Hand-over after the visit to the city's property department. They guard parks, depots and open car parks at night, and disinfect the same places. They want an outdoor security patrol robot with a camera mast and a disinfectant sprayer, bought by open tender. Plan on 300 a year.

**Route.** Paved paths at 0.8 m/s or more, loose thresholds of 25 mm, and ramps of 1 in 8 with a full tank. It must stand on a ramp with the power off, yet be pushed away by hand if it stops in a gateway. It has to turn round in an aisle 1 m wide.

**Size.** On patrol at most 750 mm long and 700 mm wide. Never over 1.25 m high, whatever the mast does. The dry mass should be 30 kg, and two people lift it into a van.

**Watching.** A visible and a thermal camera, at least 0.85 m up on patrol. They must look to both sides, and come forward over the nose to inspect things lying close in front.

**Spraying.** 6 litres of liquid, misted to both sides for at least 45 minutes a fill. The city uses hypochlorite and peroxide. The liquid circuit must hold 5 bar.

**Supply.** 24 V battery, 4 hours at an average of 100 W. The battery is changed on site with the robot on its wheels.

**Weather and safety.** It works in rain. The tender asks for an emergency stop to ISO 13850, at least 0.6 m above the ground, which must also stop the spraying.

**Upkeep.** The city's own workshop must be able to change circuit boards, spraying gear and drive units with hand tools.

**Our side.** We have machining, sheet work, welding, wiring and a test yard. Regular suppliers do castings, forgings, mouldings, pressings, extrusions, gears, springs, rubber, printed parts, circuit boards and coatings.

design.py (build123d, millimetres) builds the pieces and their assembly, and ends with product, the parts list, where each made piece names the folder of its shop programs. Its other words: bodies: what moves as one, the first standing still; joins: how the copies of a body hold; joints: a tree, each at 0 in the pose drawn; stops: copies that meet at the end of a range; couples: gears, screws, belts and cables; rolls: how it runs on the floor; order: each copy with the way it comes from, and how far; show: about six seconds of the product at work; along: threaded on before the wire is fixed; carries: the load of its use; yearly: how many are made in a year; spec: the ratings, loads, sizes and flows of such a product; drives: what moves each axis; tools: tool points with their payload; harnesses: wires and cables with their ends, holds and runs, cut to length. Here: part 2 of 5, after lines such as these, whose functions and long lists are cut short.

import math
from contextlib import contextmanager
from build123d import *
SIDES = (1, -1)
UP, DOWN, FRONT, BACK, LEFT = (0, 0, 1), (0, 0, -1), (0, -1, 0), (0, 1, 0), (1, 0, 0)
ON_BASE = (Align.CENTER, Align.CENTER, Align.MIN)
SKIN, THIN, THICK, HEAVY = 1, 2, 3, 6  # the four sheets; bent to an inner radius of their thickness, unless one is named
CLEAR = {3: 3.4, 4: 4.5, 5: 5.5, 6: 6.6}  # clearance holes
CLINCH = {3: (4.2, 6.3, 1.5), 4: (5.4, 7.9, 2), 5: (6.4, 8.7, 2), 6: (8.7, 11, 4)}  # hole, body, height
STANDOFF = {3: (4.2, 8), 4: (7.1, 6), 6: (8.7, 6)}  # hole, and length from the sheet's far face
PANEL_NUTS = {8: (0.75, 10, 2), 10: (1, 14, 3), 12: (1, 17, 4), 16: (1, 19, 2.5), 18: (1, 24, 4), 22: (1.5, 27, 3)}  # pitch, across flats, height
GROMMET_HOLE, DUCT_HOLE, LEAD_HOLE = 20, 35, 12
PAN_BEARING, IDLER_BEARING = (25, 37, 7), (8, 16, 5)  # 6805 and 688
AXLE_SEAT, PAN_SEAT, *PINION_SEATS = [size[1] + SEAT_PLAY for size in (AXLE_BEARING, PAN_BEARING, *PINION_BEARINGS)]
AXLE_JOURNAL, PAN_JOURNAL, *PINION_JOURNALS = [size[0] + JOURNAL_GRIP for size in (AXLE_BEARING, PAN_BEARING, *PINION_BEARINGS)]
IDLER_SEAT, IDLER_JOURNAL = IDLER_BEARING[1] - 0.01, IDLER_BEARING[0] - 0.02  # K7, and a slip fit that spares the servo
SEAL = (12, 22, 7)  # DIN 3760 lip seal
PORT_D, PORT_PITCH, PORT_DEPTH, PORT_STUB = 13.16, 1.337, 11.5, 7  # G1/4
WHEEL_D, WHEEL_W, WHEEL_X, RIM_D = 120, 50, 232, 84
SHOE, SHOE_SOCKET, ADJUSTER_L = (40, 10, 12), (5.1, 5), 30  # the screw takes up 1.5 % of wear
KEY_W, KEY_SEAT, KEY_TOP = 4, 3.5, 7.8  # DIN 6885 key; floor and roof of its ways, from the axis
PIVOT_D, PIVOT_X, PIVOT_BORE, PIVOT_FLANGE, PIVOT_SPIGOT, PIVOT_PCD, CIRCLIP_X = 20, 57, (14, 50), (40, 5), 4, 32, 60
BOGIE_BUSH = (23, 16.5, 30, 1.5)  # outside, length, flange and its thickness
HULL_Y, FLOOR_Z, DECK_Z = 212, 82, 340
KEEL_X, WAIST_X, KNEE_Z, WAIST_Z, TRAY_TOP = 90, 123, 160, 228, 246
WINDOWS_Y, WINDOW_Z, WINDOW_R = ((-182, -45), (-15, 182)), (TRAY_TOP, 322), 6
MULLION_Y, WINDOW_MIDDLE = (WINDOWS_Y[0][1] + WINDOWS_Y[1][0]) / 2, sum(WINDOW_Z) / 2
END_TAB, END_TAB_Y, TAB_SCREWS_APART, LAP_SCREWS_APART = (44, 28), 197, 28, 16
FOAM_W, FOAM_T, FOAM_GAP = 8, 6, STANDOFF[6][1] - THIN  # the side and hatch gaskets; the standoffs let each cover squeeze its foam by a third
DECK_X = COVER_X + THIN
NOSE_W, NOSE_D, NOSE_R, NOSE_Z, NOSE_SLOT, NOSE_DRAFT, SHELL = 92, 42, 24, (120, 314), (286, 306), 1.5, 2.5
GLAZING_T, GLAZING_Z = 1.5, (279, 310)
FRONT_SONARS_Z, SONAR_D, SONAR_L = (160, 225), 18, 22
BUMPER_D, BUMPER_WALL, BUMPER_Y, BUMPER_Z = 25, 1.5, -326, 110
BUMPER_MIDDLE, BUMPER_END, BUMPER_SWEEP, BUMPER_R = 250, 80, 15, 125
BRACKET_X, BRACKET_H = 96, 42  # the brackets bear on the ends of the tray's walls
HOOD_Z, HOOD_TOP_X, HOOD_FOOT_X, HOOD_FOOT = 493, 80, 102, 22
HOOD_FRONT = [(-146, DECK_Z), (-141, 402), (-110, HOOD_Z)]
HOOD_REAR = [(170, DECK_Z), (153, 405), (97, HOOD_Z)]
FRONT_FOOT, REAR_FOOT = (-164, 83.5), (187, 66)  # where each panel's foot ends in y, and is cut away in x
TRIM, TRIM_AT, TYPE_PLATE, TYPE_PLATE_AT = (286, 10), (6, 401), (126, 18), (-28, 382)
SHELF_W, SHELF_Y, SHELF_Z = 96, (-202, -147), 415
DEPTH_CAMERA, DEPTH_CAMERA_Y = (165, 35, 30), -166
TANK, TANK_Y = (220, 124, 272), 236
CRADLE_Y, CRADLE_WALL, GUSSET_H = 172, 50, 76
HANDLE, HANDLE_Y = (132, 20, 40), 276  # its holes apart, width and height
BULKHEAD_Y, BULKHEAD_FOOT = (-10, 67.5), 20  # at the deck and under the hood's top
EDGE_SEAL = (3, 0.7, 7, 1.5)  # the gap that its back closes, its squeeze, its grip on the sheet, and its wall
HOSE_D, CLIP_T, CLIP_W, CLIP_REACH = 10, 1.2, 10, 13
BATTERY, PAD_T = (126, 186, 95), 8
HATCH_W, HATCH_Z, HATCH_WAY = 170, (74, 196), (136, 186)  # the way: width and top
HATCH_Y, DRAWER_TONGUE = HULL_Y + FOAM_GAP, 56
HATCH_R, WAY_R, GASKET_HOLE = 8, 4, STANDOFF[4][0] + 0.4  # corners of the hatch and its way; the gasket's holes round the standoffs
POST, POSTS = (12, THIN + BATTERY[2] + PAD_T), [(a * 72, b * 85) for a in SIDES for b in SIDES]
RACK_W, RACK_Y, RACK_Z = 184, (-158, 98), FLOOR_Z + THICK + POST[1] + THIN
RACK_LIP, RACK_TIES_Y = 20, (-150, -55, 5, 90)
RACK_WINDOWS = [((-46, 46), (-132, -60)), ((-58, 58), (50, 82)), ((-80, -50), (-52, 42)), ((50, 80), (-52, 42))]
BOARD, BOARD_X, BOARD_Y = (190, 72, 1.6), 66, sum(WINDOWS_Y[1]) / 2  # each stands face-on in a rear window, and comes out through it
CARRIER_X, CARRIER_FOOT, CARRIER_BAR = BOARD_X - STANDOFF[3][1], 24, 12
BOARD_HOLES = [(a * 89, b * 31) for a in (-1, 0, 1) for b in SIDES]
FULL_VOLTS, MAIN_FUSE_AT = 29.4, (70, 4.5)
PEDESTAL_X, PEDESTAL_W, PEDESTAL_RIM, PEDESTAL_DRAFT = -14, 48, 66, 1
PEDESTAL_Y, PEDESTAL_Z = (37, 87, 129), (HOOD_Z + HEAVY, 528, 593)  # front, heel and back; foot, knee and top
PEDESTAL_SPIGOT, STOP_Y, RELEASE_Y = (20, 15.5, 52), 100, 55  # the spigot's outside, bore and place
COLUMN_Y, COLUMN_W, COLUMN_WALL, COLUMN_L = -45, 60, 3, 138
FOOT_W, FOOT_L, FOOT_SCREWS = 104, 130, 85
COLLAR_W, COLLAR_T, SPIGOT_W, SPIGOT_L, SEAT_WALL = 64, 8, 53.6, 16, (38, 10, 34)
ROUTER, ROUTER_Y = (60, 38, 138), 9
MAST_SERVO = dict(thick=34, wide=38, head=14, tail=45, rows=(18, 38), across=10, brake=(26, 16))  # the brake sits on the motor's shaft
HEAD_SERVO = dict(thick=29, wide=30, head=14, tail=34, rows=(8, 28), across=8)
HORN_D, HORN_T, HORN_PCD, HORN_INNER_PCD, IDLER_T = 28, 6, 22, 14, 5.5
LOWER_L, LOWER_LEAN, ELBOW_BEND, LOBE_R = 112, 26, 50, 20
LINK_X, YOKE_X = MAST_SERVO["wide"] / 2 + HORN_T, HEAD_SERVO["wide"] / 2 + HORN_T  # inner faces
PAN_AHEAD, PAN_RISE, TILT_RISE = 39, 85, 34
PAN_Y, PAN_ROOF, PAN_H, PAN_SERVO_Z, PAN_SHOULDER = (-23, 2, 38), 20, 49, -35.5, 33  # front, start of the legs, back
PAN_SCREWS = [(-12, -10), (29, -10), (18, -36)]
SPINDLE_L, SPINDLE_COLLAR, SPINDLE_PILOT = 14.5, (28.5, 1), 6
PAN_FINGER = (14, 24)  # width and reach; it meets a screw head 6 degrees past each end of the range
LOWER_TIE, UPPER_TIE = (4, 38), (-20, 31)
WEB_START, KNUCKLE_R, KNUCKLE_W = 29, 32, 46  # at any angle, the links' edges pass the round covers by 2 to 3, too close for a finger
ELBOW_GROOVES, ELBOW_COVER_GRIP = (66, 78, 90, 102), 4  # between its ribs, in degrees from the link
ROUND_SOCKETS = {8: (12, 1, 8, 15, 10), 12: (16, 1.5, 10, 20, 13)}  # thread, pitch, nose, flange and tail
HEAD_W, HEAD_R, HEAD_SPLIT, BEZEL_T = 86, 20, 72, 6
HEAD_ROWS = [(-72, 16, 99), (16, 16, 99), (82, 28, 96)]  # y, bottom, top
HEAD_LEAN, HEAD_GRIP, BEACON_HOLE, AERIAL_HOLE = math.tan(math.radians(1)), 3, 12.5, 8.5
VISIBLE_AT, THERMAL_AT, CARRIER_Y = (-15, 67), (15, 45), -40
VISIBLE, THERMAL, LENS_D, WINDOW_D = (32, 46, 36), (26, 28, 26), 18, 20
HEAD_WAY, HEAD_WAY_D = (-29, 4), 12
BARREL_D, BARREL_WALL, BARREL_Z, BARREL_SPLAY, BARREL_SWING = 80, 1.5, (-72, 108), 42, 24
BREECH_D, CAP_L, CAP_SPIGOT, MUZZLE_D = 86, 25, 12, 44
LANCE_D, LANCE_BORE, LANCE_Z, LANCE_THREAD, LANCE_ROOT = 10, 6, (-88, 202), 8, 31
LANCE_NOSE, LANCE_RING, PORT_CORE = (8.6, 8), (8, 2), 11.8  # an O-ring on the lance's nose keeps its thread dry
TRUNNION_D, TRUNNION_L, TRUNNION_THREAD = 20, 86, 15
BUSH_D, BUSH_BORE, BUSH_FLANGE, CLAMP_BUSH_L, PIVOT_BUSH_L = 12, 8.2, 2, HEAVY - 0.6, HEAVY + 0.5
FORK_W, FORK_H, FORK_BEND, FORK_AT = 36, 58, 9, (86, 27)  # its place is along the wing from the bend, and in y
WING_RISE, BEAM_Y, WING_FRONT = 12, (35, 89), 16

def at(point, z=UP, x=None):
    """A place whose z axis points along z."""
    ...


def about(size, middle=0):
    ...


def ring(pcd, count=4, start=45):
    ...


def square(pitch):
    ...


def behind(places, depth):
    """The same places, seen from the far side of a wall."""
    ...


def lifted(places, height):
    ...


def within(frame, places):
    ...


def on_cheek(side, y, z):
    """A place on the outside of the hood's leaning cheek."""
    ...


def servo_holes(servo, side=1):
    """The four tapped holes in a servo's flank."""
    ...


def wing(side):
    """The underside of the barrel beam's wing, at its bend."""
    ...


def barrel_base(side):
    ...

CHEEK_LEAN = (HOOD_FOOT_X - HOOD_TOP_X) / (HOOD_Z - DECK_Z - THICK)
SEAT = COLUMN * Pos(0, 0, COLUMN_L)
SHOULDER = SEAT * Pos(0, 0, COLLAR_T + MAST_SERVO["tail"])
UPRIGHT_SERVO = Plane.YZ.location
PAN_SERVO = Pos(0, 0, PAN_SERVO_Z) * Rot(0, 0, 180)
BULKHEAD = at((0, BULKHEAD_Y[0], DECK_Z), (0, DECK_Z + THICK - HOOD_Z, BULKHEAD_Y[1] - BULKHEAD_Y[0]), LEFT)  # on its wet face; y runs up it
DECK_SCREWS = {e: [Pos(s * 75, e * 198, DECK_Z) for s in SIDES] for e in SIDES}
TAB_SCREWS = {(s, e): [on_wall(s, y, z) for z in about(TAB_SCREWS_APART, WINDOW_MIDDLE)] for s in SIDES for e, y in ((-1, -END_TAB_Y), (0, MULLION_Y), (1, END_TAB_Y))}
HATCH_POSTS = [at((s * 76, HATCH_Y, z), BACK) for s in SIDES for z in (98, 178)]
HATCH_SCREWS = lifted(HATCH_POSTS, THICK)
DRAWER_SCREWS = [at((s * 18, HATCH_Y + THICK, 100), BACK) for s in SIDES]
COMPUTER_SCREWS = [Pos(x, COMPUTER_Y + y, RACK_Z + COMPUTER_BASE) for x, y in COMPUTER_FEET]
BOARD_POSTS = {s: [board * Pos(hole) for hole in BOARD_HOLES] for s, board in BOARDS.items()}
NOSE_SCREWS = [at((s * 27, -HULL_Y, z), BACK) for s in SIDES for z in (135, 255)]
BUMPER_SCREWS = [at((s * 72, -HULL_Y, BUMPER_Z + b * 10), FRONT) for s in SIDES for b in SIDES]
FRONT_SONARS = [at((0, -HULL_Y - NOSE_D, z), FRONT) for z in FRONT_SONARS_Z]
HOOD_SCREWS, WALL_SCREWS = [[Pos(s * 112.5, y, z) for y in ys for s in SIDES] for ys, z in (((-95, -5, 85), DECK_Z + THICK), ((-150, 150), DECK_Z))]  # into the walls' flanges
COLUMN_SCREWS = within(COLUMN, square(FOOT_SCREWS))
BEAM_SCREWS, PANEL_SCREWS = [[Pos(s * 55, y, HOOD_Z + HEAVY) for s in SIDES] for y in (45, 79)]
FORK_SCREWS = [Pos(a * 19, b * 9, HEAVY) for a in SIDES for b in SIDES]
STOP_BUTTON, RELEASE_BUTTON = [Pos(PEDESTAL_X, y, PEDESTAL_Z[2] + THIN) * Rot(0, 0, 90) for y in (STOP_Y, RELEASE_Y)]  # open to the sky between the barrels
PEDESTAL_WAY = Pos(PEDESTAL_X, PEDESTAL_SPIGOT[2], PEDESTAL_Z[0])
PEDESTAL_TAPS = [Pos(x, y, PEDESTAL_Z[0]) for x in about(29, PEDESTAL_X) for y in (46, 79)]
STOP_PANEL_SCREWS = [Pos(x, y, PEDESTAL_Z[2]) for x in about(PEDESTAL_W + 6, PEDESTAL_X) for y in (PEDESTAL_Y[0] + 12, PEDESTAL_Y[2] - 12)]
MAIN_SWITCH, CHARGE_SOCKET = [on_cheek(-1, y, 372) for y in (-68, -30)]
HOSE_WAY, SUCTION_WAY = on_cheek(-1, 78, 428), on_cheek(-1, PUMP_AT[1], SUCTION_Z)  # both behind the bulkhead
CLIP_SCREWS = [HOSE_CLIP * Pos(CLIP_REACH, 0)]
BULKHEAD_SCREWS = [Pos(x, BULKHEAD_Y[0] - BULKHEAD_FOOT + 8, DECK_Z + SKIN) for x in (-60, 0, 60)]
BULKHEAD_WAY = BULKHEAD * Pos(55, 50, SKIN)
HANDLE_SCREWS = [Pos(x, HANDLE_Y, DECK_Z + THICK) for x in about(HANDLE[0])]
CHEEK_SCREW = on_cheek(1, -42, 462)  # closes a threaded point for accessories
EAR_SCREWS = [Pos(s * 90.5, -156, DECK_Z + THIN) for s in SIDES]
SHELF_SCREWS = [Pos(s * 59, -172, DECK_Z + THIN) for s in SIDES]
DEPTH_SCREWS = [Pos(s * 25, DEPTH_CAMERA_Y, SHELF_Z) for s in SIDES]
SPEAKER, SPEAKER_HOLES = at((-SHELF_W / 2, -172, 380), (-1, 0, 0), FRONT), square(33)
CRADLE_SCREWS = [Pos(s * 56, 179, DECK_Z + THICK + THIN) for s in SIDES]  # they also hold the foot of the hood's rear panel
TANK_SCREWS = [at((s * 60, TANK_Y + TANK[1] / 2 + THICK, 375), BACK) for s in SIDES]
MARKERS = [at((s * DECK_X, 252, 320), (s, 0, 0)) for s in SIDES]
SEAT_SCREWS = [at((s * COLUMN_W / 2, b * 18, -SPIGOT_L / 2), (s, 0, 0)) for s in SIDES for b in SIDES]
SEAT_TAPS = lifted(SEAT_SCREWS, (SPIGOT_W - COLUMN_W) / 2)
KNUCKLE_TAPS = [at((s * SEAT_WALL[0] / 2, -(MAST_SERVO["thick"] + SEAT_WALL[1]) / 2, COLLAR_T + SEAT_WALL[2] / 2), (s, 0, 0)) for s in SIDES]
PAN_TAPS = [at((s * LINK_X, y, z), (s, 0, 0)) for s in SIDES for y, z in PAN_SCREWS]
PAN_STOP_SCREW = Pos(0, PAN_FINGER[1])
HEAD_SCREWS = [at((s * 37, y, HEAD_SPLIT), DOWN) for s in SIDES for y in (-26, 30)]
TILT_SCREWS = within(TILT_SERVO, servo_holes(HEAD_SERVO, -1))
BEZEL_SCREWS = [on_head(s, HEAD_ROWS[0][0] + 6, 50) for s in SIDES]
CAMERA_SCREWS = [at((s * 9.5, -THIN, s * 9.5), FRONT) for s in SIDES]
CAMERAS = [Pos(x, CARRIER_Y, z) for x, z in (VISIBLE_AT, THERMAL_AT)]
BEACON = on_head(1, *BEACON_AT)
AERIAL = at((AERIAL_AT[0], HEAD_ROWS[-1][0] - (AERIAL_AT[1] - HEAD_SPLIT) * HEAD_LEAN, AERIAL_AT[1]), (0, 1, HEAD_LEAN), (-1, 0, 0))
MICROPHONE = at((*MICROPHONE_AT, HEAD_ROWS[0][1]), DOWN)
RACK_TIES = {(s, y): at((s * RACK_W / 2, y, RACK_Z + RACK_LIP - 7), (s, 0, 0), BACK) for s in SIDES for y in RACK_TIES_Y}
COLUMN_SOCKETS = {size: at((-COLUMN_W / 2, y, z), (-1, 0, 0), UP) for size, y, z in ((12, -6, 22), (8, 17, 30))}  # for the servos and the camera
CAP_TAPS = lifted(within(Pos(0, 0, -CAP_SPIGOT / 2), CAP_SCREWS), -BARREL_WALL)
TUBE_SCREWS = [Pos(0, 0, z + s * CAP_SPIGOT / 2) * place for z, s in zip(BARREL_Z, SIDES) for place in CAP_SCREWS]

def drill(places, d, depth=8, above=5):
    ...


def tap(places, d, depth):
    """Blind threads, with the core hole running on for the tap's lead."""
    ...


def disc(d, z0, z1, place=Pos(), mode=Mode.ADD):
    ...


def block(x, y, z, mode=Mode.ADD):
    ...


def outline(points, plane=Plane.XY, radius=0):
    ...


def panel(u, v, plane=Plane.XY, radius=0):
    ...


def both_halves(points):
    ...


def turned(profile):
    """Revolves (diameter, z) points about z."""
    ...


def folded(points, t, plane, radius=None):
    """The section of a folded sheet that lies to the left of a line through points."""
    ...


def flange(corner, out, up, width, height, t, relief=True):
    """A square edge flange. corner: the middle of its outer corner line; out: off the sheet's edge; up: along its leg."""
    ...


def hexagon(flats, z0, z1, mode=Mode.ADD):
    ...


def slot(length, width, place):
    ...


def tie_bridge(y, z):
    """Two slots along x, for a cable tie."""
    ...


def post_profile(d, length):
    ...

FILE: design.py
def nose_body(inset=0):
    """The nose's outside, or inset by its wall the room in it; drafted toward the front, with the scanner's slot."""
    (low, top), (sill, lintel) = NOSE_Z, NOSE_SLOT
    back, front, half = -HULL_Y, inset - HULL_Y - NOSE_D, NOSE_W / 2 - inset
    lean = (back - front) * math.tan(math.radians(NOSE_DRAFT))
    with BuildPart() as body:
        with BuildSketch(Plane.XY.offset(low)) as plan:
            add(outline(both_halves([(half - lean, front), (half, back)])))
            fillet(plan.vertices().group_by(Axis.Y)[0], NOSE_R - inset)
        extrude(amount=top - low)
        side = [(back, low + inset), (back, top - inset), (front, top - inset - lean), (front, low + inset + lean)]
        extrude(outline(side, Plane.YZ), NOSE_W, both=True, mode=Mode.INTERSECT)
        fan = [(back - 9, sill), (back - 9, lintel - 2), (back - NOSE_D - 1, lintel), (back - NOSE_D - 1, sill - 2)]
        extrude(outline(fan, Plane.YZ), NOSE_W, both=True, mode=Mode.SUBTRACT)
    return body.part


def nose_room():
    with BuildPart() as room:
        add(nose_body(SHELL))
        for place in NOSE_SCREWS:  # hollow bosses for the inserts
            boss = outline([(2.5, 0), (4.3, 0), (4.7, -NOSE_D), (2.2, -NOSE_D), (2.5, -9)], Plane(place * Rot(90, 0, 0)))
            revolve(boss, place.z_axis, mode=Mode.SUBTRACT)
    return room.part


def make_nose():
    with BuildPart() as nose:
        add(nose_body())
        add(nose_room(), mode=Mode.SUBTRACT)
        drill(FRONT_SONARS, SONAR_D + 0.4, SHELL)
    return nose.part


def make_scanner_window():
    """Follows the inside of the nose, and closes its slot."""
    front, half, lean = SHELL - HULL_Y - NOSE_D, NOSE_W / 2 - SHELL, math.tan(math.radians(NOSE_DRAFT))
    line = both_halves([(half + (y + HULL_Y) * lean, y) for y in (front, -HULL_Y - 2)])
    with BuildPart() as window:
        extrude(folded(line, GLAZING_T, Plane.XY.offset(GLAZING_Z[0]), NOSE_R - SHELL - GLAZING_T), GLAZING_Z[1] - GLAZING_Z[0])
    return window.part


def bumper_path():
    with BuildLine() as path:
        Line((-BUMPER_MIDDLE / 2, 0), (BUMPER_MIDDLE / 2, 0))
        for s in SIDES:
            bend = JernArc((s * BUMPER_MIDDLE / 2, 0), (s, 0), BUMPER_R, s * BUMPER_SWEEP)
            PolarLine(bend @ 1, BUMPER_END, direction=bend % 1)
    return path.wire()


def bumper_end(side):
    way = Vector(1, 0).rotate(Axis.Z, BUMPER_SWEEP)
    x, y = BUMPER_MIDDLE / 2 + BUMPER_R * way.Y + BUMPER_END * way.X, BUMPER_R * (1 - way.X) + BUMPER_END * way.Y
    return at((side * x, y, 0), (side * way.X, way.Y, 0), UP)


def make_bumper():
    path = bumper_path()
    with BuildPart() as bumper:
        with BuildSketch(Plane(bumper_end(-1))):
            Circle(BUMPER_D / 2)
            Circle(BUMPER_D / 2 - BUMPER_WALL, mode=Mode.SUBTRACT)
        sweep(path=path)
    return bumper.part


def make_bumper_bracket():
    reach = BUMPER_Y + HULL_Y
    with BuildPart() as bracket:
        extrude(folded([(0, reach + 3), (0, 0), (-35, 0)], THICK, Plane.XY), BRACKET_H / 2, both=True)
        for s in SIDES:
            extrude(outline([(reach, s * 14), (-20, s * BRACKET_H / 2), (reach, s * BRACKET_H / 2)], Plane.YZ), -THICK, mode=Mode.SUBTRACT)
        drill([at((0, reach, 0), (1, 0, 0))], BUMPER_D + 0.1)
        drill(within(Pos(-BRACKET_X, HULL_Y, -BUMPER_Z), BUMPER_SCREWS[:2]), CLEAR[6] + 0.9)
    return bracket.part


def make_hood():
    foot = DECK_Z + THICK
    section = both_halves([(HOOD_TOP_X, HOOD_Z), (HOOD_FOOT_X, foot), (HOOD_FOOT_X + HOOD_FOOT, foot)])[::-1]
    front, rear, stretch = HOOD_FRONT[-1][0], HOOD_REAR[-1][0], math.hypot(1, CHEEK_LEAN)
    with BuildPart() as hood:
        extrude(folded(section, THICK, Plane.XZ.offset(-rear)), rear - front)
        for side in SIDES:  # the cheeks run on past the top; there they end short of the deck, so that spilt liquid drains
            edge = [(side * y, (min(max(z, foot + 3), HOOD_Z - 6) - DECK_Z) * stretch) for y, z in HOOD_FRONT + HOOD_REAR[::-1]]
            extrude(outline(edge, Plane(on_cheek(side, 0, DECK_Z))), -THICK)
        drill(HOOD_SCREWS, CLEAR[4] + 0.5)
        drill(PANEL_SCREWS, CLEAR[5], 10)
        drill(COLUMN_SCREWS[1::2], CLEAR[6], 10)
        drill([*COLUMN_SCREWS[::2], CHEEK_SCREW], CLINCH[6][0], 10)
        drill(CLIP_SCREWS, CLINCH[4][0])
        drill(BEAM_SCREWS, CLINCH[5][0], 10)
        drill([Pos(0, COLUMN_Y, HOOD_Z)], DUCT_HOLE)
        drill([Pos(0, ROUTER_Y, HOOD_Z)], 17)
        drill([PEDESTAL_WAY], PEDESTAL_SPIGOT[0] + 1, 10)
        drill([MAIN_SWITCH], 22.3)  # IEC 60947-5-1 mounting hole
        drill([CHARGE_SOCKET], 16.2)  # GX16
        drill([HOSE_WAY, SUCTION_WAY], GROMMET_HOLE)
    return hood.part


def hood_panel(edge, lip_end, toe, seat, gaps):
    """Closes one end of the hood: a lip under its top, and a foot that turns outward on the height of seat, but for the gaps."""
    foot, knee, top = [Vector(p) for p in edge]
    under, on_line = HOOD_Z - THICK, lambda a, b, z: a + (b - a) * (z - a.Y) / (b.Y - a.Y)
    line = [(toe, seat + THIN), on_line(foot, knee, seat + THIN), knee, on_line(knee, top, under), (lip_end, under)]
    extrude(folded(line if foot.X > 0 else line[::-1], THIN, Plane.YZ), HOOD_FOOT_X, both=True)
    inside = lambda z: HOOD_TOP_X + (HOOD_Z - z) * CHEEK_LEAN - THICK - 0.6
    side = [(inside(seat + 8), seat), (inside(seat + 8), seat + 8), (inside(knee.Y + 3), knee.Y - 3), (inside(knee.Y + 3), knee.Y + 3), (inside(under) - 2, under - 6), (inside(under) - 2, HOOD_Z)]
    extrude(outline(both_halves(side), Plane.XZ), HULL_Y, both=True, mode=Mode.INTERSECT)
    wall = Plane((0, line[1].X, line[1].Y), x_dir=LEFT, z_dir=(0, foot.Y - knee.Y, knee.X - foot.X))
    for gap in gaps:
        extrude(panel(gap, (-10, 3), wall), 25, both=True, mode=Mode.SUBTRACT)


def make_hood_front():
    with BuildPart() as sheet:
        hood_panel(HOOD_FRONT, -76, FRONT_FOOT[0], DECK_Z, [about(2 * FRONT_FOOT[1])])  # two ears stay, beside the shelf
        drill(COLUMN_SCREWS[1::2], CLINCH[6][0], 12)
        drill(EAR_SCREWS, CLEAR[4] + 1)
    return sheet.part


def make_hood_rear():
    """The service panel for pump and valve: with the tank off and four screws out, it draws off backward."""
    with BuildPart() as sheet:
        hood_panel(HOOD_REAR, 71.5, REAR_FOOT[0], DECK_Z + THICK, [(s * REAR_FOOT[1], s * HOOD_FOOT_X) for s in SIDES])
        drill(PANEL_SCREWS, CLINCH[5][0], 12)
        drill(CRADLE_SCREWS, CLEAR[4] + 0.5)
    return sheet.part


def hood_room(inset, plane=Plane(BULKHEAD)):
    """The hood's inner section, in a plane that stands on the deck."""
    rise = (HOOD_Z - THICK - DECK_Z) / plane.y_dir.Z
    foot, top = [HOOD_TOP_X + (HOOD_Z - z) * CHEEK_LEAN - THICK - inset for z in (DECK_Z, HOOD_Z - THICK - inset)]
    with BuildSketch(plane) as section:
        add(outline(both_halves([(foot, 2 * SKIN), (top, rise - inset)])))
        fillet(section.vertices().group_by(Axis.Y)[-1], THICK)
    return section.sketch


def make_bulkhead():
    """Parts the wet room, with pump, valve and hoses, from the dry one, with switches and ducts; the wet room drains under the cheeks."""
    heel = (BULKHEAD * Pos(0, 6 * SKIN)).position
    with BuildPart() as bulkhead:
        extrude(hood_room(EDGE_SEAL[0]), SKIN)
        extrude(folded([(BULKHEAD_Y[0] - BULKHEAD_FOOT, DECK_Z), (BULKHEAD_Y[0], DECK_Z), (heel.Y, heel.Z)], SKIN, Plane.YZ), HOOD_FOOT_X - THICK - EDGE_SEAL[0] - SKIN, both=True)
        drill(BULKHEAD_SCREWS, CLEAR[4] + 0.5)
        drill([BULKHEAD_WAY], GROMMET_HOLE)
    return bulkhead.part


def pedestal_rim():
    return panel(about(PEDESTAL_RIM, PEDESTAL_X), PEDESTAL_Y[::2], Plane.XY.offset(PEDESTAL_Z[2]), 5)


def pedestal_tub(inset=0, floor=0):
    """Its outside, or inset by wall and floor the room in it."""
    (front, heel, back), (foot, knee, top) = PEDESTAL_Y, PEDESTAL_Z
    rows = []
    for y, z in ((heel + inset, foot + floor), (back, knee + inset / 2), (back, top)):
        off = inset + (top - z) * math.tan(math.radians(PEDESTAL_DRAFT))
        rows.append(panel(about(PEDESTAL_W - 2 * off, PEDESTAL_X), (front + off + 0.5, y - off - 0.5), Plane.XY.offset(z), 5 - inset))
    with BuildPart() as tub:
        loft(rows, ruled=True)
    return tub.part


def pedestal_outside():
    with BuildPart() as body:
        add(pedestal_tub())
        extrude(pedestal_rim(), -SHELL, taper=PEDESTAL_DRAFT)
        with Locations(*behind(STOP_PANEL_SCREWS, 0)):
            Cone(4.3, 4.1, 9, align=ON_BASE)
        with Locations(*behind([PEDESTAL_WAY], 0)):
            Cone(PEDESTAL_SPIGOT[0] / 2, PEDESTAL_SPIGOT[0] / 2 - 0.2, HEAVY + THICK + 1, align=ON_BASE)
    return body.part


def make_stop_pedestal():
    """Lifts the stop button over 600; its spigot leads the wires through beam and hood into the dry room."""
    with BuildPart() as pedestal:
        add(pedestal_outside())
        add(pedestal_tub(SHELL, THICK), mode=Mode.SUBTRACT)
        with Locations(*behind(STOP_PANEL_SCREWS, 0)):
            Cone(2.02, 1.95, 7, align=ON_BASE, mode=Mode.SUBTRACT)
        with Locations(*behind([PEDESTAL_WAY], -THICK)):
            Cone(PEDESTAL_SPIGOT[1] / 2 + 0.2, PEDESTAL_SPIGOT[1] / 2, HEAVY + 2 * THICK + 1, align=ON_BASE, mode=Mode.SUBTRACT)
        drill(PEDESTAL_TAPS, CLEAR[4], 0, THICK)
    return pedestal.part


def make_stop_panel():
    """The pedestal's lid, and the yellow ground that ISO 13850 asks for."""
    with BuildPart() as lid:
        extrude(pedestal_rim(), THIN)
        drill([STOP_BUTTON], 22.3)  # IEC 60947-5-1 mounting holes
        drill([RELEASE_BUTTON], 16.2)
        drill(STOP_PANEL_SCREWS, CLEAR[3])
    return lid.part


def make_cheek_trim():
    with BuildPart() as trim:
        extrude(panel(about(TRIM[0]), about(TRIM[1]), radius=2), SKIN)
    return trim.part


def make_type_plate():
    with BuildPart() as plate:
        extrude(panel(about(TYPE_PLATE[0]), about(TYPE_PLATE[1]), radius=2), SKIN)
    return plate.part


def make_front_shelf():
    (front, rear), foot = SHELF_Y, DECK_Z + THIN
    section = both_halves([(SHELF_W / 2, SHELF_Z), (SHELF_W / 2, foot), (SHELF_W / 2 + 19, foot)])[::-1]
    with BuildPart() as shelf:
        extrude(folded(section, THIN, Plane.XZ.offset(-rear)), rear - front - 2 * THIN - 0.5)
        flange((0, front, SHELF_Z), FRONT, DOWN, SHELF_W - 6 * THIN, 20, THIN, relief=False)
        extrude(panel(about(SHELF_W), (DECK_Z + 0.5, SHELF_Z - 3 * THIN), Plane.XZ.offset(-front), 2), -THIN)
        drill(SHELF_SCREWS + DEPTH_SCREWS, CLEAR[4])
        drill([Pos(0, DEPTH_CAMERA_Y, SHELF_Z)], GROMMET_HOLE)
        drill(within(SPEAKER, SPEAKER_HOLES), CLEAR[3])
        for across in (-8, 0, 8):  # sound slots in both sides
            extrude(slot(46, 3, SPEAKER * Pos(across, 0) * Rot(0, 0, 90)), -SHELF_W, mode=Mode.SUBTRACT)
    return shelf.part


def make_tank_cradle():
    back, top = TANK_Y + TANK[1] / 2 + THICK, DECK_Z + THICK
    start, end = HULL_Y + 2, back - 3 * THICK
    with BuildPart() as cradle:
        extrude(panel(about(2 * DECK_X - 6 * THICK), (CRADLE_Y, end), Plane.XY.offset(DECK_Z)), THICK)
        flange((0, back, DECK_Z), BACK, UP, 2 * DECK_X - 8 * THICK, CRADLE_WALL, THICK, relief=False)
        for s in SIDES:
            flange((s * DECK_X, (start + end) / 2, top), (s, 0, 0), DOWN, end - start, GUSSET_H, THICK, relief=False)
        extrude(outline([(end - 30, top - GUSSET_H), (end, top - GUSSET_H), (end, top - 50)], Plane.YZ), DECK_X, both=True, mode=Mode.SUBTRACT)
        drill(CRADLE_SCREWS + DECK_SCREWS[1], CLEAR[4] + 0.5)
        drill(TANK_SCREWS + HANDLE_SCREWS, CLEAR[5] + 0.5)
        drill(MARKERS, 12.3)
        drill([Pos(x, end - 8, top) for x in (-90, 0, 90)], 8)  # spills drain behind the hull
    return cradle.part


def make_battery_cradle():
    """A drawer: it slides on the floor between the rack's posts, and is pulled by the lip of its tongue."""
    x, y, tongue = BATTERY[0] / 2 + 0.3 + THIN, BATTERY[1] / 2 + 0.3 + THIN, DRAWER_TONGUE / 2
    tab = (tongue + THIN, x - 3 * THIN)
    with BuildPart() as cradle:
        block(about(2 * x - 6 * THIN), about(2 * y - 6 * THIN), (0, THIN))
        block(about(DRAWER_TONGUE), (0, HATCH_Y - 3 * THIN), (0, THIN))
        for s in SIDES:
            flange((s * x, 0, 0), (s, 0, 0), UP, 2 * y - 6 * THIN, 18, THIN, relief=False)
            flange((s * sum(tab) / 2, y, 0), BACK, UP, tab[1] - tab[0], 18, THIN, relief=False)
        flange((0, -y, 0), FRONT, UP, 100, 18, THIN, relief=False)
        flange((0, HATCH_Y, 0), BACK, UP, DRAWER_TONGUE, 25, THIN, relief=False)
        extrude(panel(about(2 * x - 50), about(2 * y - 60), radius=10), THIN, mode=Mode.SUBTRACT)
        drill(within(Pos(0, 0, -FLOOR_Z - THICK), DRAWER_SCREWS), CLINCH[4][0])
    return cradle.part


def hatch_outline(y):
    return panel(about(HATCH_W), HATCH_Z, Plane.XZ.offset(-y), HATCH_R)


def make_battery_hatch():
    with BuildPart() as hatch:
        extrude(hatch_outline(HATCH_Y), -THICK)
        drill(HATCH_SCREWS + DRAWER_SCREWS, CLEAR[4] + 0.5)
    return hatch.part


def make_hatch_gasket():
    """Self-adhesive foam on the hatch, drawn before it is squeezed against the rear plate and the end of the floor."""
    with BuildPart() as gasket:
        extrude(hatch_outline(HATCH_Y), FOAM_T)
        extrude(panel(about(HATCH_WAY[0]), (FLOOR_Z + THICK, HATCH_WAY[1]), Plane.XZ.offset(-HATCH_Y), WAY_R), FOAM_T, mode=Mode.SUBTRACT)
        drill(HATCH_POSTS, GASKET_HOLE)
    return gasket.part


def make_electronics_rack():
    section = both_halves([(RACK_W / 2, RACK_Z - THIN), (RACK_W / 2, RACK_Z + RACK_LIP)])
    with BuildPart() as rack:
        extrude(folded(section, THIN, Plane.XZ.offset(-RACK_Y[1])), RACK_Y[1] - RACK_Y[0])
        for x, y in RACK_WINDOWS:
            extrude(panel(x, y, Plane.XY.offset(RACK_Z), 6), -THIN, mode=Mode.SUBTRACT)
        drill([Pos(x, y, RACK_Z) for x, y in POSTS], CLEAR[5])
        drill(COMPUTER_SCREWS, CLINCH[4][0])
        for place in RACK_TIES.values():
            extrude(slot(7, 2.5, place), -THIN, mode=Mode.SUBTRACT)
    return rack.part


def make_board_carrier():
    """A top hat behind the left rear window, about the window's middle height; its rear foot lies on the rear plate's tab."""
    (front, rear), height, rail = WINDOWS_Y[1], END_TAB[0], 10
    section = [(WAIST_X, front - CARRIER_FOOT), (WAIST_X, front), (CARRIER_X + THIN, front), (CARRIER_X + THIN, rear), (WAIST_X - THIN, rear), (WAIST_X - THIN, rear + CARRIER_FOOT)]
    web, bars = Plane.YZ.offset(CARRIER_X), [BOARD_Y + x for x, _ in BOARD_HOLES[::2]]
    with BuildPart() as carrier:
        extrude(folded(section, THIN, Plane.XY), height / 2, both=True)
        for y in bars:
            extrude(panel(about(CARRIER_BAR, y), about(BOARD[1] + 2), web, 3), THIN)
        for a, b in zip(bars, bars[1:]):
            extrude(panel((a + CARRIER_BAR / 2, b - CARRIER_BAR / 2), about(height - 2 * rail), web, 6), THIN, mode=Mode.SUBTRACT)
        level = Pos(0, 0, -WINDOW_MIDDLE)
        drill(within(level, BOARD_POSTS[1]), *STANDOFF[3])
        drill(within(level, TAB_SCREWS[1, 0] + TAB_SCREWS[1, 1]), CLINCH[4][0])
    return carrier.part


# Mast

def make_column_foot():
    with BuildPart() as foot:
        extrude(panel(about(FOOT_W), (-FOOT_W / 2, FOOT_L - FOOT_W / 2), radius=8), -HEAVY)
        drill(square(FOOT_SCREWS), CLEAR[6])
        drill([Pos()], DUCT_HOLE + 11)
        block(about(4), (-FOOT_W / 2, 0), (-HEAVY, 0), Mode.SUBTRACT)  # drains the column
        drill([Pos(0, ROUTER_Y - COLUMN_Y)], 16.3)
    return foot.part


def make_column():
    with BuildPart() as column:
        with BuildSketch():
            RectangleRounded(COLUMN_W, COLUMN_W, COLUMN_WALL + 1)
            RectangleRounded(COLUMN_W - 2 * COLUMN_WALL, COLUMN_W - 2 * COLUMN_WALL, 1, mode=Mode.SUBTRACT)
        extrude(amount=COLUMN_L)
        drill(within(Pos(0, 0, COLUMN_L), SEAT_SCREWS), CLEAR[4])
        for size, place in COLUMN_SOCKETS.items():
            drill([place], ROUND_SOCKETS[size][0] + 0.25)
    return column.part


def seat_window():
    """Takes the foot servo's plug."""
    return panel(about(32), about(20), Plane.XY.offset(COLLAR_T), 5.5)


def seat_servo_screws():
    return [SEAT.inverse() * SHOULDER * UPRIGHT_SERVO * hole * Pos(0, 0, SEAT_WALL[1]) for hole in servo_holes(MAST_SERVO, -1)]


def make_mast_seat():
    face = -MAST_SERVO["thick"] / 2
    with BuildPart() as seat:
        extrude(panel(about(SPIGOT_W), about(SPIGOT_W), radius=4), -SPIGOT_L)
        chamfer(seat.edges().group_by(Axis.Z)[0], 0.5)
        extrude(panel(about(COLLAR_W), about(COLLAR_W), radius=6), COLLAR_T)
        extrude(seat_window(), -COLLAR_T - SPIGOT_L, mode=Mode.SUBTRACT)
        block(about(SEAT_WALL[0]), (face - SEAT_WALL[1], face), (COLLAR_T, COLLAR_T + SEAT_WALL[2]))
        drill(seat_servo_screws(), CLEAR[3], SEAT_WALL[1])
        tap(SEAT_TAPS, 4, 8)
        tap(KNUCKLE_TAPS, 3, 8)
    return seat.part

def knuckle(skirt=()):
    """A hollow drum about a mast joint, between the legs of the link that swings there; it slides down over servo, horn and idler."""
    half, reach, (brake, _) = MAST_SERVO["wide"] / 2 + 0.2, MAST_SERVO["tail"], MAST_SERVO["brake"]
    for wall, x, mode in ((0, KNUCKLE_W / 2, Mode.ADD), (SHELL, half, Mode.SUBTRACT)):
        disc(2 * (KNUCKLE_R - wall), -x, x, UPRIGHT_SERVO, mode)
        if skirt:
            block((-x, x), (skirt[0], skirt[1] - wall), (-reach, 0), mode)
    extrude(slot(reach + HORN_D + 1, HORN_D + 1, at((0, 0, -reach / 2), LEFT, UP)), KNUCKLE_W, both=True, mode=Mode.SUBTRACT)
    extrude(slot(2 * brake + 1, brake + 1, at((0, 0, 2 - reach), BACK, UP)), 2 * KNUCKLE_R, mode=Mode.SUBTRACT)


def knuckle_screws():
    return lifted(within(SHOULDER.inverse() * SEAT, KNUCKLE_TAPS), 2.2)


def make_foot_cover():
    front = -MAST_SERVO["thick"] / 2 - SEAT_WALL[1]
    with BuildPart() as cover:
        knuckle((front, KNUCKLE_R))
        block(about(SEAT_WALL[0] + 0.4), (-KNUCKLE_R, 0), (-MAST_SERVO["tail"], SEAT_WALL[2] - MAST_SERVO["tail"] + 0.3), Mode.SUBTRACT)
        with Locations(*lifted(knuckle_screws(), 1.8)):
            CounterBoreHole(CLEAR[3] / 2, 3.2, 1.8, 5)
    return cover.part


def horn_holes(x):
    """The horn's or idler hub's screws, and the idler's clearance, through legs at +-x."""
    face = UPRIGHT_SERVO * Pos(0, 0, x + THICK)
    drill(within(face, ring(HORN_PCD)), CLEAR[3], 2 * (x + THICK))
    drill([face], 13, 2 * (x + THICK))


def make_lower_link():
    web, x, end = -MAST_SERVO["thick"] / 2 - THICK, LINK_X + THICK, LOWER_L - WEB_START
    with BuildPart() as link:
        extrude(folded(both_halves([(x, web), (x, 0)]), THICK, Plane.XY.offset(WEB_START)), end - WEB_START)
        extrude(panel(about(2 * LINK_X - 12), (end - 10, LOWER_L - 11), Plane.XZ.offset(-web), 3), -THICK)
        for s in SIDES:
            plane = Plane.YZ.offset(s * (LINK_X + THICK / 2))
            extrude(outline([(web + 7, 0), (LOBE_R - 1, 0), (LOBE_R, 36), (25, 50), (25, end - 8), (20, end), (web + 7, end)], plane), THICK / 2, both=True)  # 25 off the seat when level
            disc(2 * LOBE_R, -THICK / 2, THICK / 2, plane.location)
        horn_holes(LINK_X)
        drill(elbow_screws(), CLEAR[3])
        tie_bridge(*LOWER_TIE)
    return link.part


def elbow_screws():
    """In the lower link's frame; the first two also hold the cover."""
    return lifted(within(Pos(0, 0, LOWER_L) * UPRIGHT_SERVO, servo_holes(MAST_SERVO, -1)), THICK)


def make_elbow_cover():
    front, screws = -MAST_SERVO["thick"] / 2 - THICK, within(Pos(0, 0, -LOWER_L), elbow_screws()[:2])
    with BuildPart() as cover:
        knuckle()
        block(about(MAST_SERVO["wide"] + 0.4), (front, KNUCKLE_R), (-KNUCKLE_R, -14), Mode.SUBTRACT)
        for screw in screws:
            disc(9, 0, ELBOW_COVER_GRIP, screw)
        drill(screws, CLEAR[3], 0)
        drill(lifted(screws, ELBOW_COVER_GRIP), 6.4, 0, 10)
        for turn in ELBOW_GROOVES:
            disc(4, -KNUCKLE_W / 2, KNUCKLE_W / 2, Rot(turn, 0, 0) * at((0, 0, KNUCKLE_R + 1), LEFT), Mode.SUBTRACT)
    return cover.part


def make_upper_link():
    front, back = PAN_Y[0] - PAN_AHEAD + 2, PAN_Y[2] - PAN_AHEAD
    with BuildPart() as link:
        edge = [(-15, -10), (LOBE_R - 1, -4), (LOBE_R - 1, 24), (back - 3, PAN_RISE - 4.5), (front, PAN_RISE - 2), (front, PAN_RISE - PAN_ROOF)]
        extrude(outline(edge, Plane.YZ, 4), THIN / 2, both=True)
        disc(2 * LOBE_R, -THIN / 2, THIN / 2, UPRIGHT_SERVO)
        horn_holes(0)
        drill([at((0, y - PAN_AHEAD, z + PAN_RISE), (1, 0, 0)) for y, z in PAN_SCREWS], CLEAR[3])
        tie_bridge(*UPPER_TIE)
    return link.part


def idler_bore():
    seat, lip = IDLER_SEAT, IDLER_T - IDLER_BEARING[2]
    return [(seat - 2, 0), (seat - 2, lip), (seat, lip), (seat, IDLER_T - 0.3), (seat + 0.6, IDLER_T)]


def make_idler_hub():
    with BuildPart() as hub:
        turned([(HORN_D, IDLER_T), (HORN_D, 0), *idler_bore()])
        drill(within(Pos(0, 0, IDLER_T), ring(HORN_PCD)), 3)
    return hub.part


def pan_outline():
    with BuildSketch() as sketch:
        add(panel(about(2 * LINK_X), (PAN_Y[0], PAN_Y[2])))
        fillet(sketch.vertices().group_by(Axis.Y)[0], 8)
        fillet(sketch.vertices().group_by(Axis.Y)[-1], 3)
    return sketch.sketch


def pan_servo_screws():
    return [PAN_SERVO * hole * Pos(0, 0, LINK_X - HEAD_SERVO["thick"] / 2) for hole in servo_holes(HEAD_SERVO, -1)]


def make_pan_housing():
    flank = HEAD_SERVO["thick"] / 2
    with BuildPart() as housing:
        extrude(pan_outline(), -PAN_H)
        block((-flank - 0.5, flank), (PAN_Y[0], PAN_Y[2]), (-PAN_H, -PAN_ROOF), Mode.SUBTRACT)
        block(about(2 * LINK_X), PAN_Y[:2], (-PAN_H, -PAN_ROOF), Mode.SUBTRACT)
        drill([Pos()], PAN_SEAT, 2 * PAN_BEARING[2])
        chamfer(housing.edges().group_by(Axis.Z)[-1], 0.5)
        drill([Pos()], PAN_SHOULDER, PAN_ROOF + 1)
        tap(PAN_TAPS, 3, 5)
        tap([PAN_STOP_SCREW], 3, 7)
        with Locations(*pan_servo_screws()):
            CounterBoreHole(CLEAR[3] / 2, 3, 3.5, 12)
    return housing.part


def spindle_profile():
    d, (collar, top) = PAN_JOURNAL, SPINDLE_COLLAR
    return [(d - 1, -SPINDLE_L), (d, 0.5 - SPINDLE_L), (d, 0), (collar, 0), (collar, top), (SPINDLE_PILOT, top), (SPINDLE_PILOT, top + 2 * THICK - 0.5), (SPINDLE_PILOT - 1, top + 2 * THICK)]


def make_pan_spindle():
    with BuildPart() as spindle:
        turned([(0, -SPINDLE_L), *spindle_profile(), (0, SPINDLE_COLLAR[1] + 2 * THICK)])
        drill(ring(HORN_INNER_PCD, start=0), CLEAR[3], SPINDLE_L)
    return spindle.part


def make_pan_stop():
    """Keeps a hand from winding the head's harness round the neck."""
    with BuildPart() as stop:
        disc(HORN_D, 0, THICK)
        extrude(panel(about(PAN_FINGER[0]), (-PAN_FINGER[1], 0), radius=1), THICK)
        drill(ring(HORN_INNER_PCD, start=0), CLEAR[3])
        drill([Pos()], SPINDLE_PILOT + 0.3)
    return stop.part


def make_neck_yoke():
    x, base = YOKE_X + THICK, SPINDLE_COLLAR[1] + THICK - TILT_RISE
    with BuildPart() as yoke:
        extrude(folded(both_halves([(x, base), (x, 0)]), THICK, Plane.XZ), HORN_D / 2 + 1, both=True)
        for s in SIDES:
            disc(HORN_D + 2, YOKE_X, x, at((0, 0, 0), (s, 0, 0)))
        horn_holes(YOKE_X)
        drill(within(Pos(0, 0, base), ring(HORN_INNER_PCD, start=0)), CLEAR[3])
        drill([Pos(0, 0, base)], SPINDLE_PILOT + 0.3)
    return yoke.part


# Head

def head_section(y, inset=0, row=HEAD_ROWS[0], lean=0):
    """Widest at the joint of the shells, and drafted up and down from there."""
    heights = (row[1] + inset - HEAD_SPLIT, 0, row[2] - inset - HEAD_SPLIT)
    with BuildSketch(Plane((0, y, HEAD_SPLIT), x_dir=LEFT, z_dir=(0, -1, -lean))) as section:
        add(outline(both_halves([(HEAD_W / 2 - inset - abs(z) * HEAD_LEAN, z) for z in heights])))
        fillet([v for v in section.vertices() if abs(v.Y) > 1], HEAD_R - inset)
    return section.sketch


def head_half(up, inset=0):
    """The outside of the upper (1) or lower (-1) shell, or inset by its wall the room in it."""
    *front, rear = HEAD_ROWS
    with BuildPart() as half:
        loft([*(head_section(row[0], inset, row) for row in front), head_section(rear[0] - inset, inset, rear, up * HEAD_LEAN)], ruled=True)
        split(bisect_by=Plane.XY.offset(HEAD_SPLIT), keep=Keep.TOP if up > 0 else Keep.BOTTOM)
        fillet([e for e in half.faces().sort_by(Axis.Y)[-1].edges() if abs(e.center().Z - HEAD_SPLIT) > 0.1], 5 - inset)
    return half.part


def head_tunnels():
    """The wells through which a driver reaches the screws that join the shells."""
    with BuildPart() as tunnels:
        with Locations(*lifted(HEAD_SCREWS, HEAD_GRIP)):
            Cone(3.2, 3.8, HEAD_SPLIT - HEAD_ROWS[0][1], align=ON_BASE)
    return tunnels.part


def insert_bores():
    """The upper shell's bosses are cored down to its wall."""
    with BuildPart() as bores:
        with Locations(*behind(HEAD_SCREWS, 0)):
            Cone(2.02, 1.72, 30, align=ON_BASE)
        add(head_half(1, SHELL - 0.5), mode=Mode.INTERSECT)
    return bores.part


def head_pads():
    with BuildPart() as pads:
        for hole in TILT_SCREWS:
            disc(7, 0, HEAD_ROWS[0][1] - HEAD_SERVO["thick"] / 2, hole)
    return pads.part


def head_moulding(up):
    floor = HEAD_ROWS[0][1]
    with BuildPart() as shell:
        add(head_half(up))
        add(head_half(up, SHELL), mode=Mode.SUBTRACT)
        with Locations(*(behind(HEAD_SCREWS, 0) if up > 0 else HEAD_SCREWS)):
            Cone(4.8 - 0.3 * up, 5.4 - 0.3 * up, HEAD_SPLIT - floor, align=ON_BASE)
        add(head_half(up), mode=Mode.INTERSECT)
        if up > 0:
            add(insert_bores(), mode=Mode.SUBTRACT)
        else:
            add(head_pads())
            add(head_tunnels(), mode=Mode.SUBTRACT)
            drill(HEAD_SCREWS + TILT_SCREWS, CLEAR[3])
            drill([MICROPHONE], 8.4)
            drill([Pos(*HEAD_WAY, floor + 3)], HEAD_WAY_D)
            with Locations(Pos(HEAD_WAY) * Pos(0, HEAD_WAY_D / 2 + 2.5, floor + SHELL)):
                Cone(1.8, 1.5, 15, align=ON_BASE)  # the harness is tied to this post
    return shell.part


def make_lower_shell():
    with BuildPart() as shell:
        add(head_moulding(-1))
        drill([BEACON], BEACON_HOLE)
        drill(BEZEL_SCREWS, CLEAR[3])
    return shell.part


def make_upper_shell():
    with BuildPart() as shell:
        add(head_moulding(1))
        drill([AERIAL], AERIAL_HOLE)
    return shell.part


def boss_arm(play=0):
    """The arm that ties the thermal window's boss to the bezel's rim."""
    middle = at((THERMAL_AT[0], HEAD_ROWS[0][0] - BEZEL_T, THERMAL_AT[1]), FRONT, LEFT)
    return panel((0, HEAD_W / 2 - THERMAL_AT[0] - 2.5), about(8 + play), Plane(middle))


def make_bezel():
    joint = HEAD_ROWS[0][0]
    face = joint - BEZEL_T
    visible, thermal = [at((x, face, z), FRONT) for x, z in (VISIBLE_AT, THERMAL_AT)]
    with BuildPart() as bezel:
        extrude(head_section(joint), BEZEL_T)
        fillet(bezel.edges().group_by(Axis.Y)[0], 1.5)
        extrude(head_section(joint, SHELL + 0.3), -4)
        extrude(head_section(joint + 4, 2 * SHELL), 5, mode=Mode.SUBTRACT)
        for place in BEZEL_SCREWS:
            with Locations(place * Pos(0, 0, -SHELL - 3.1)):
                Box(14, 14, 6)
        drill(BEZEL_SCREWS, 4, 9)
        extrude(head_section(face, 3), -2.5, mode=Mode.SUBTRACT)  # rebate for the pane
        disc(WINDOW_D + 5, -3, 3, thermal)
        extrude(boss_arm(), 2.5, both=True)
        drill([thermal], WINDOW_D + 0.4, 0)
        drill([thermal], WINDOW_D - 3)
        drill([visible], LENS_D + 1)
    return bezel.part


def make_camera_carrier():
    floor, front = HEAD_ROWS[0][1] + SHELL, CARRIER_Y - THIN
    with BuildPart() as carrier:
        extrude(folded([(front, floor + 20), (front, floor), (0, floor)], THIN, Plane.YZ), 19, both=True)
        extrude(panel(about(62), (floor + 8, 86), Plane.XZ.offset(-CARRIER_Y), 4), THIN)
        drill(TILT_SCREWS, CLEAR[3], above=8)
        for camera in CAMERAS:
            drill([camera * at((0, 0, 0), FRONT)], LENS_D + 0.3)
            drill(within(camera, CAMERA_SCREWS), CLEAR[3])
    return carrier.part


# Spray barrels

def fork_taps():
    return [barrel_base(side) * screw * Pos(0, 0, -HEAVY) for side in SIDES for screw in FORK_SCREWS]


def beam_blank():
    """One plate across the hood, with a rising wing under each barrel."""
    root = 10
    with BuildPart() as beam:
        end = (wing(1) * Pos(root, 0)).position
        extrude(folded(both_halves([(HOOD_TOP_X, HOOD_Z), (end.X, end.Z)]), HEAVY, Plane.XZ.offset(-BEAM_Y[1])), BEAM_Y[1] - BEAM_Y[0])
        corners = [Vector(FORK_AT) + Vector(a * (TRUNNION_L / 2 - THICK), b * FORK_W / 2).rotate(Axis.Z, -BARREL_SPLAY) for a, b in ((-0.1, -1), (1, -1), (1, 1), (-1, 1))]
        edge = [(root, BEAM_Y[0]), (root + 20, WING_FRONT), *((p.X, p.Y) for p in corners), (root, BEAM_Y[1])]
        for side in SIDES:
            with BuildSketch(Plane(wing(side))) as plan:
                add(outline([(side * x, y) for x, y in edge]))
                fillet([v for v in plan.vertices() if abs(v.X) > root + 1], 5)
            extrude(amount=HEAVY)
        drill(BEAM_SCREWS + PANEL_SCREWS, CLEAR[5])
        drill([PEDESTAL_WAY], PEDESTAL_SPIGOT[0] + 0.5)
    return beam.part


def make_barrel_beam():
    with BuildPart() as beam:
        add(beam_blank())
        drill(fork_taps(), 5)
        drill(PEDESTAL_TAPS, 4)
    return beam.part


def make_barrel_fork():
    x = TRUNNION_L / 2 + HEAVY
    with BuildPart() as fork:
        extrude(folded(both_halves([(x, 0), (x, FORK_H)]), HEAVY, Plane.XZ, FORK_BEND), FORK_W / 2, both=True)
        eyes = [at((s * x, 0, FORK_H), (s, 0, 0)) for s in SIDES]
        for eye in eyes:
            disc(FORK_W, -HEAVY, 0, eye)
        drill(eyes, BUSH_D + 0.25)
        drill(FORK_SCREWS, CLEAR[5])
    return fork.part


def make_barrel():
    """A shroud that carries the lance."""
    with BuildPart() as barrel:
        disc(BARREL_D, *BARREL_Z)
        disc(BARREL_D - 2 * BARREL_WALL, *BARREL_Z, mode=Mode.SUBTRACT)
        drill(TUBE_SCREWS, CLEAR[3])
        drill([at((s * BARREL_D / 2, 0, 0), (s, 0, 0)) for s in SIDES], TRUNNION_D + 0.25)
    return barrel.part


def cap_spigot():
    d = BARREL_D - 2 * BARREL_WALL - 0.3
    return [(d - 1, -CAP_SPIGOT), (d, 0.5 - CAP_SPIGOT), (d, 0)]


def breech_profile():
    return [*cap_spigot(), (BREECH_D, 0), (BREECH_D, 10), (BREECH_D - 30, CAP_L)]


def make_breech_cap():
    with BuildPart() as cap:
        turned([*breech_profile(), (0, CAP_L), (0, -CAP_SPIGOT)])
        drill([Pos(0, 0, CAP_L)], PORT_D, PORT_DEPTH)  # G1/4 port
        drill([Pos(0, 0, CAP_L)], PORT_CORE, PORT_DEPTH + 3)
        drill([Pos(0, 0, CAP_L)], LANCE_D, CAP_L + CAP_SPIGOT)  # M10 x 1 for the lance
        tap(CAP_TAPS, 3, 8)
    return cap.part


def muzzle_profiles():
    outside = [*cap_spigot(), (BARREL_D, 0), (BARREL_D, 5), (MUZZLE_D, CAP_L)]
    return outside, [(62, -CAP_SPIGOT), (62, 8), (38, CAP_L - 4), (LANCE_D + 0.2, CAP_L - 4), (LANCE_D + 0.2, CAP_L)]


def make_muzzle_cap():
    outside, bore = muzzle_profiles()
    with BuildPart() as cap:
        turned(outside + bore[::-1])
        drill(CAP_TAPS, 3, 8)
    return cap.part


def lance_profile():
    (nose, length), (root, tip) = LANCE_NOSE, LANCE_Z
    return [(nose - 1, root), (nose, root + 1.2), (nose, root + length), (LANCE_D, root + length + 0.7), (LANCE_D, tip - 0.7), (nose, tip)]


def make_lance():
    with BuildPart() as lance:
        turned([(LANCE_BORE, LANCE_Z[0]), *lance_profile(), (LANCE_BORE, LANCE_Z[1])])
    return lance.part


def make_trunnion():
    with BuildPart() as trunnion:
        turned([(0, 0), *post_profile(TRUNNION_D, TRUNNION_L), (0, TRUNNION_L)])
        tap([Pos(0, 0, TRUNNION_L), at((0, 0, 0), DOWN)], 8, TRUNNION_THREAD)
        drill([at((TRUNNION_D / 2, 0, TRUNNION_L / 2), (1, 0, 0))], LANCE_D + 0.2, TRUNNION_D)  # the lance pins it to the barrel
    return trunnion.part


def bush_profile(length):
    return [(TRUNNION_D, -BUSH_FLANGE), (TRUNNION_D, 0), (BUSH_D, 0), (BUSH_D, length - 0.3), (BUSH_D - 0.6, length)]


def make_bush(length):
    with BuildPart() as bush:
        turned([(BUSH_BORE, -BUSH_FLANGE), *bush_profile(length), (BUSH_BORE, length)])
    return bush.part


def make_clamp_bush():
    """Shorter than the fork is thick, so that its flange squeezes the fork against the trunnion."""
    return make_bush(CLAMP_BUSH_L)


def make_pivot_bush():
    """Longer than the fork is thick, so that it turns there with its screw tight."""
    return make_bush(PIVOT_BUSH_L)


def make_board():
    with BuildPart() as board:
        extrude(panel(about(BOARD[0]), about(BOARD[1]), radius=3), BOARD[2])
        drill([Pos(p) for p in BOARD_HOLES], 3.2)
    return board.part


def make_control_board():
    return make_board()


def make_power_board():
    with BuildPart() as board:
        add(make_board())
        drill([Pos(MAIN_FUSE_AT)], 2.4)  # for the fuse holder's peg
    return board.part


# Standard parts

def make_button_screw(d, length):
    head, height, key = {3: (5.7, 1.65, 2), 4: (7.6, 2.2, 2.5), 5: (9.5, 2.75, 3), 6: (10.5, 3.3, 4), 8: (14, 4.4, 5)}[d]
    with BuildPart() as screw:
        with BuildSketch(Plane.XZ):
            with BuildLine():
                Polyline((0.4 * d, height), (0, height), (0, -length), (d / 2, -length), (d / 2, 0), (head / 2, 0), (head / 2, 0.15 * height))
                RadiusArc((head / 2, 0.15 * height), (0.4 * d, height), -0.6 * head)
            make_face()
        revolve(axis=Axis.Z)
        hexagon(key, 0.4 * height, height, Mode.SUBTRACT)
    return screw.part


def make_cap_screw(d, length):
    head, key = {3: (5.5, 2.5), 4: (7, 3), 6: (10, 5)}[d]
    with BuildPart() as screw:
        turned([(0, -length), (d, -length), (d, 0), (head, 0), (head, 0.9 * d), (0.9 * head, d), (0, d)])
        hexagon(key, 0.45 * d, d, Mode.SUBTRACT)
    return screw.part


def make_set_screw():
    with BuildPart() as screw:
        disc(5, -ADJUSTER_L, 0)
        hexagon(2.5, -3, 0, Mode.SUBTRACT)
    return screw.part


def make_lock_nut():
    with BuildPart() as nut:
        hexagon(8, 0, 4.7)
        disc(5, 0, 4.7, mode=Mode.SUBTRACT)
    return nut.part


def make_bogie_bush():
    outside, length, collar, t = BOGIE_BUSH
    with BuildPart() as bush:
        turned([(PIVOT_D + 0.04, t), (collar, t), (collar, 0), (outside + 0.04, 0), (outside + 0.04, t - length), (PIVOT_D + 0.04, t - length)])
    return bush.part


def make_ring(bore, outside, z0, z1):
    with BuildPart() as part:
        turned([(bore, z0), (outside, z0), (outside, z1), (bore, z1)])
    return part.part


def make_bearing_ring(size, outer):
    bore, outside, width = size  # sealed on both sides; balls and seals are drawn as part of the outer ring
    race = bore + 0.32 * (outside - bore)
    with BuildPart() as part:
        add(make_ring(race + 0.08, outside, 0, width) if outer else make_ring(bore, race, 0, width))
        chamfer(part.edges().filter_by(GeomType.CIRCLE).group_by(SortBy.RADIUS)[-1 if outer else 0], 0.3)
    return part.part


def make_clinch_nut(d):
    hole, body, height = CLINCH[d]
    with BuildPart() as nut:
        turned([(d, -0.9), (hole, -0.9), (hole, 0), (body, 0), (body, height), (d, height)])
    return nut.part


def make_standoff(d):
    outside, length = STANDOFF[d]
    return make_ring(d, outside, 0, length)


def make_panel_nut(d):
    _, flats, height = PANEL_NUTS[d]
    with BuildPart() as nut:
        hexagon(flats, 0, height)
        disc(d, 0, height, mode=Mode.SUBTRACT)
    return nut.part


def make_grommet(hole, bore, t, collar=2):
    lip = hole + 5
    with BuildPart() as grommet:
        turned([(bore, collar), (lip - 2, collar), (lip, 0), (hole, 0), (hole, -t), (lip - 2, -t), (hole, -t - 1.2), (bore, -t - 1.2)])
    return grommet.part


def make_key(length):
    with BuildPart() as key:
        extrude(slot(length, KEY_W, Pos()), KEY_W)
    return key.part


def make_circlip():
    with BuildPart() as clip:
        disc(23.4, 0, 1.2, Pos(-0.4, 0))
        extrude(panel((9, 13.5), about(10), radius=1.5), 1.2)
        drill([Pos()], 19)
        block((0, 14), about(1.6), (0, 1.2), Mode.SUBTRACT)
        drill([Pos(11.4, s * 2.9) for s in SIDES], 2)
    return clip.part


def make_shaft_seal():
    bore, outside, width = SEAL
    with BuildPart() as seal:
        turned([(outside, 0), (outside + 0.2, 1), (outside + 0.2, width), (bore, width), (bore + 1, width - 2), (bore, 3), (bore, 2),
                (bore + 3, 1), (bore + 3, width - 2), (outside - 3, width - 2), (outside - 3, 0)])
    return seal.part


def make_tube_plug():
    with BuildPart() as plug:
        disc(BUMPER_D, 0, 4)
        fillet(plug.edges().group_by(Axis.Z)[-1], 3)
        disc(BUMPER_D - 6, -13, 0)
        for z in (-4, -7, -10):  # soft ribs
            disc(BUMPER_D - 2 * BUMPER_WALL + 0.5, z, z + 0.8)
        disc(BUMPER_D - 8.6, -13, 2.6, mode=Mode.SUBTRACT)
    return plug.part


def make_tie_mount():
    with BuildPart() as mount:
        extrude(panel(about(19), about(19), radius=2), 1.5)
        block(about(4), about(9), (0, 4.5))
        block(about(4), about(4), (1.5, 3.2), Mode.SUBTRACT)
    return mount.part


def make_hose_clip():
    axis = at((0, 0, HOSE_D / 2 + CLIP_T), BACK)
    with BuildPart() as clip:  # drawn with its legs screwed together
        disc(HOSE_D + 2 * CLIP_T, *about(CLIP_W), axis)
        block((0, CLIP_REACH + CLIP_W / 2), about(CLIP_W), (0, 2 * CLIP_T))
        fillet(clip.edges().filter_by(Axis.Z).group_by(Axis.X)[-1], 4)
        disc(HOSE_D, *about(CLIP_W), axis, Mode.SUBTRACT)
        drill([Pos(CLIP_REACH, 0)], 4.4)
    return clip.part


def make_edge_seal():
    """Its back is drawn as far into the hood as the hood squeezes it."""
    back, squeeze, grip, wall = EDGE_SEAL
    face, across = Plane(BULKHEAD).offset(-wall), Plane((0, 0, DECK_Z), x_dir=LEFT, z_dir=FRONT)
    with BuildPart() as seal:
        extrude(hood_room(-back, face), SKIN + 2 * wall)
        extrude(hood_room(-squeeze, across), HULL_Y, both=True, mode=Mode.INTERSECT)
        extrude(hood_room(back + grip, face), SKIN + 2 * wall, mode=Mode.SUBTRACT)
        extrude(hood_room(back), SKIN, mode=Mode.SUBTRACT)
    return seal.part


def make_handle():
    apart, width, height = HANDLE
    with BuildPart() as handle:
        extrude(folded(both_halves([(apart / 2 + 6, height), (apart / 2 + 6, 0)])[::-1], 12, Plane.XZ), width / 2, both=True)
        fillet([e for face in handle.faces().filter_by(Axis.Y) for e in face.edges() if e.center().Z > 1], 4)
        drill(handle_taps(), 5, 12, 0)
    return handle.part


def handle_taps():
    return [at((x, 0, 0), DOWN) for x in about(HANDLE[0])]


def make_thumb_screw():
    with BuildPart() as screw:
        turned([(0, -12), (5, -12), (5, 0), (10, 0), (10, 7.5), (20, 7.5), (20, 11.5), (0, 11.5)])
    return screw.part


def make_o_ring():
    bore, cord = LANCE_RING
    with BuildPart() as seal:
        Torus((bore + cord) / 2, cord / 2)
    return seal.part


def make_clamp_knob():
    with BuildPart() as knob:
        disc(40, 13, 26)
        drill(within(Pos(0, 0, 26), ring(46, 7)), 12, 13)
        disc(14, 0, 13)
        disc(8, -20, 0)
    return knob.part


# Bought drive parts

def make_tyre():
    with BuildPart() as tyre:
        with BuildSketch(Plane.XZ) as section:
            with Locations(*[((RIM_D + WHEEL_D) / 4, s * (WHEEL_W / 4 + 0.5)) for s in SIDES]):
                Rectangle((WHEEL_D - RIM_D) / 2, WHEEL_W / 2 - 1)
            fillet(section.vertices().group_by(Axis.X)[-1], 7)
            add(panel((RIM_D / 2, WHEEL_D / 2 - 8), about(2)))
        revolve(axis=Axis.Z)
    return tyre.part
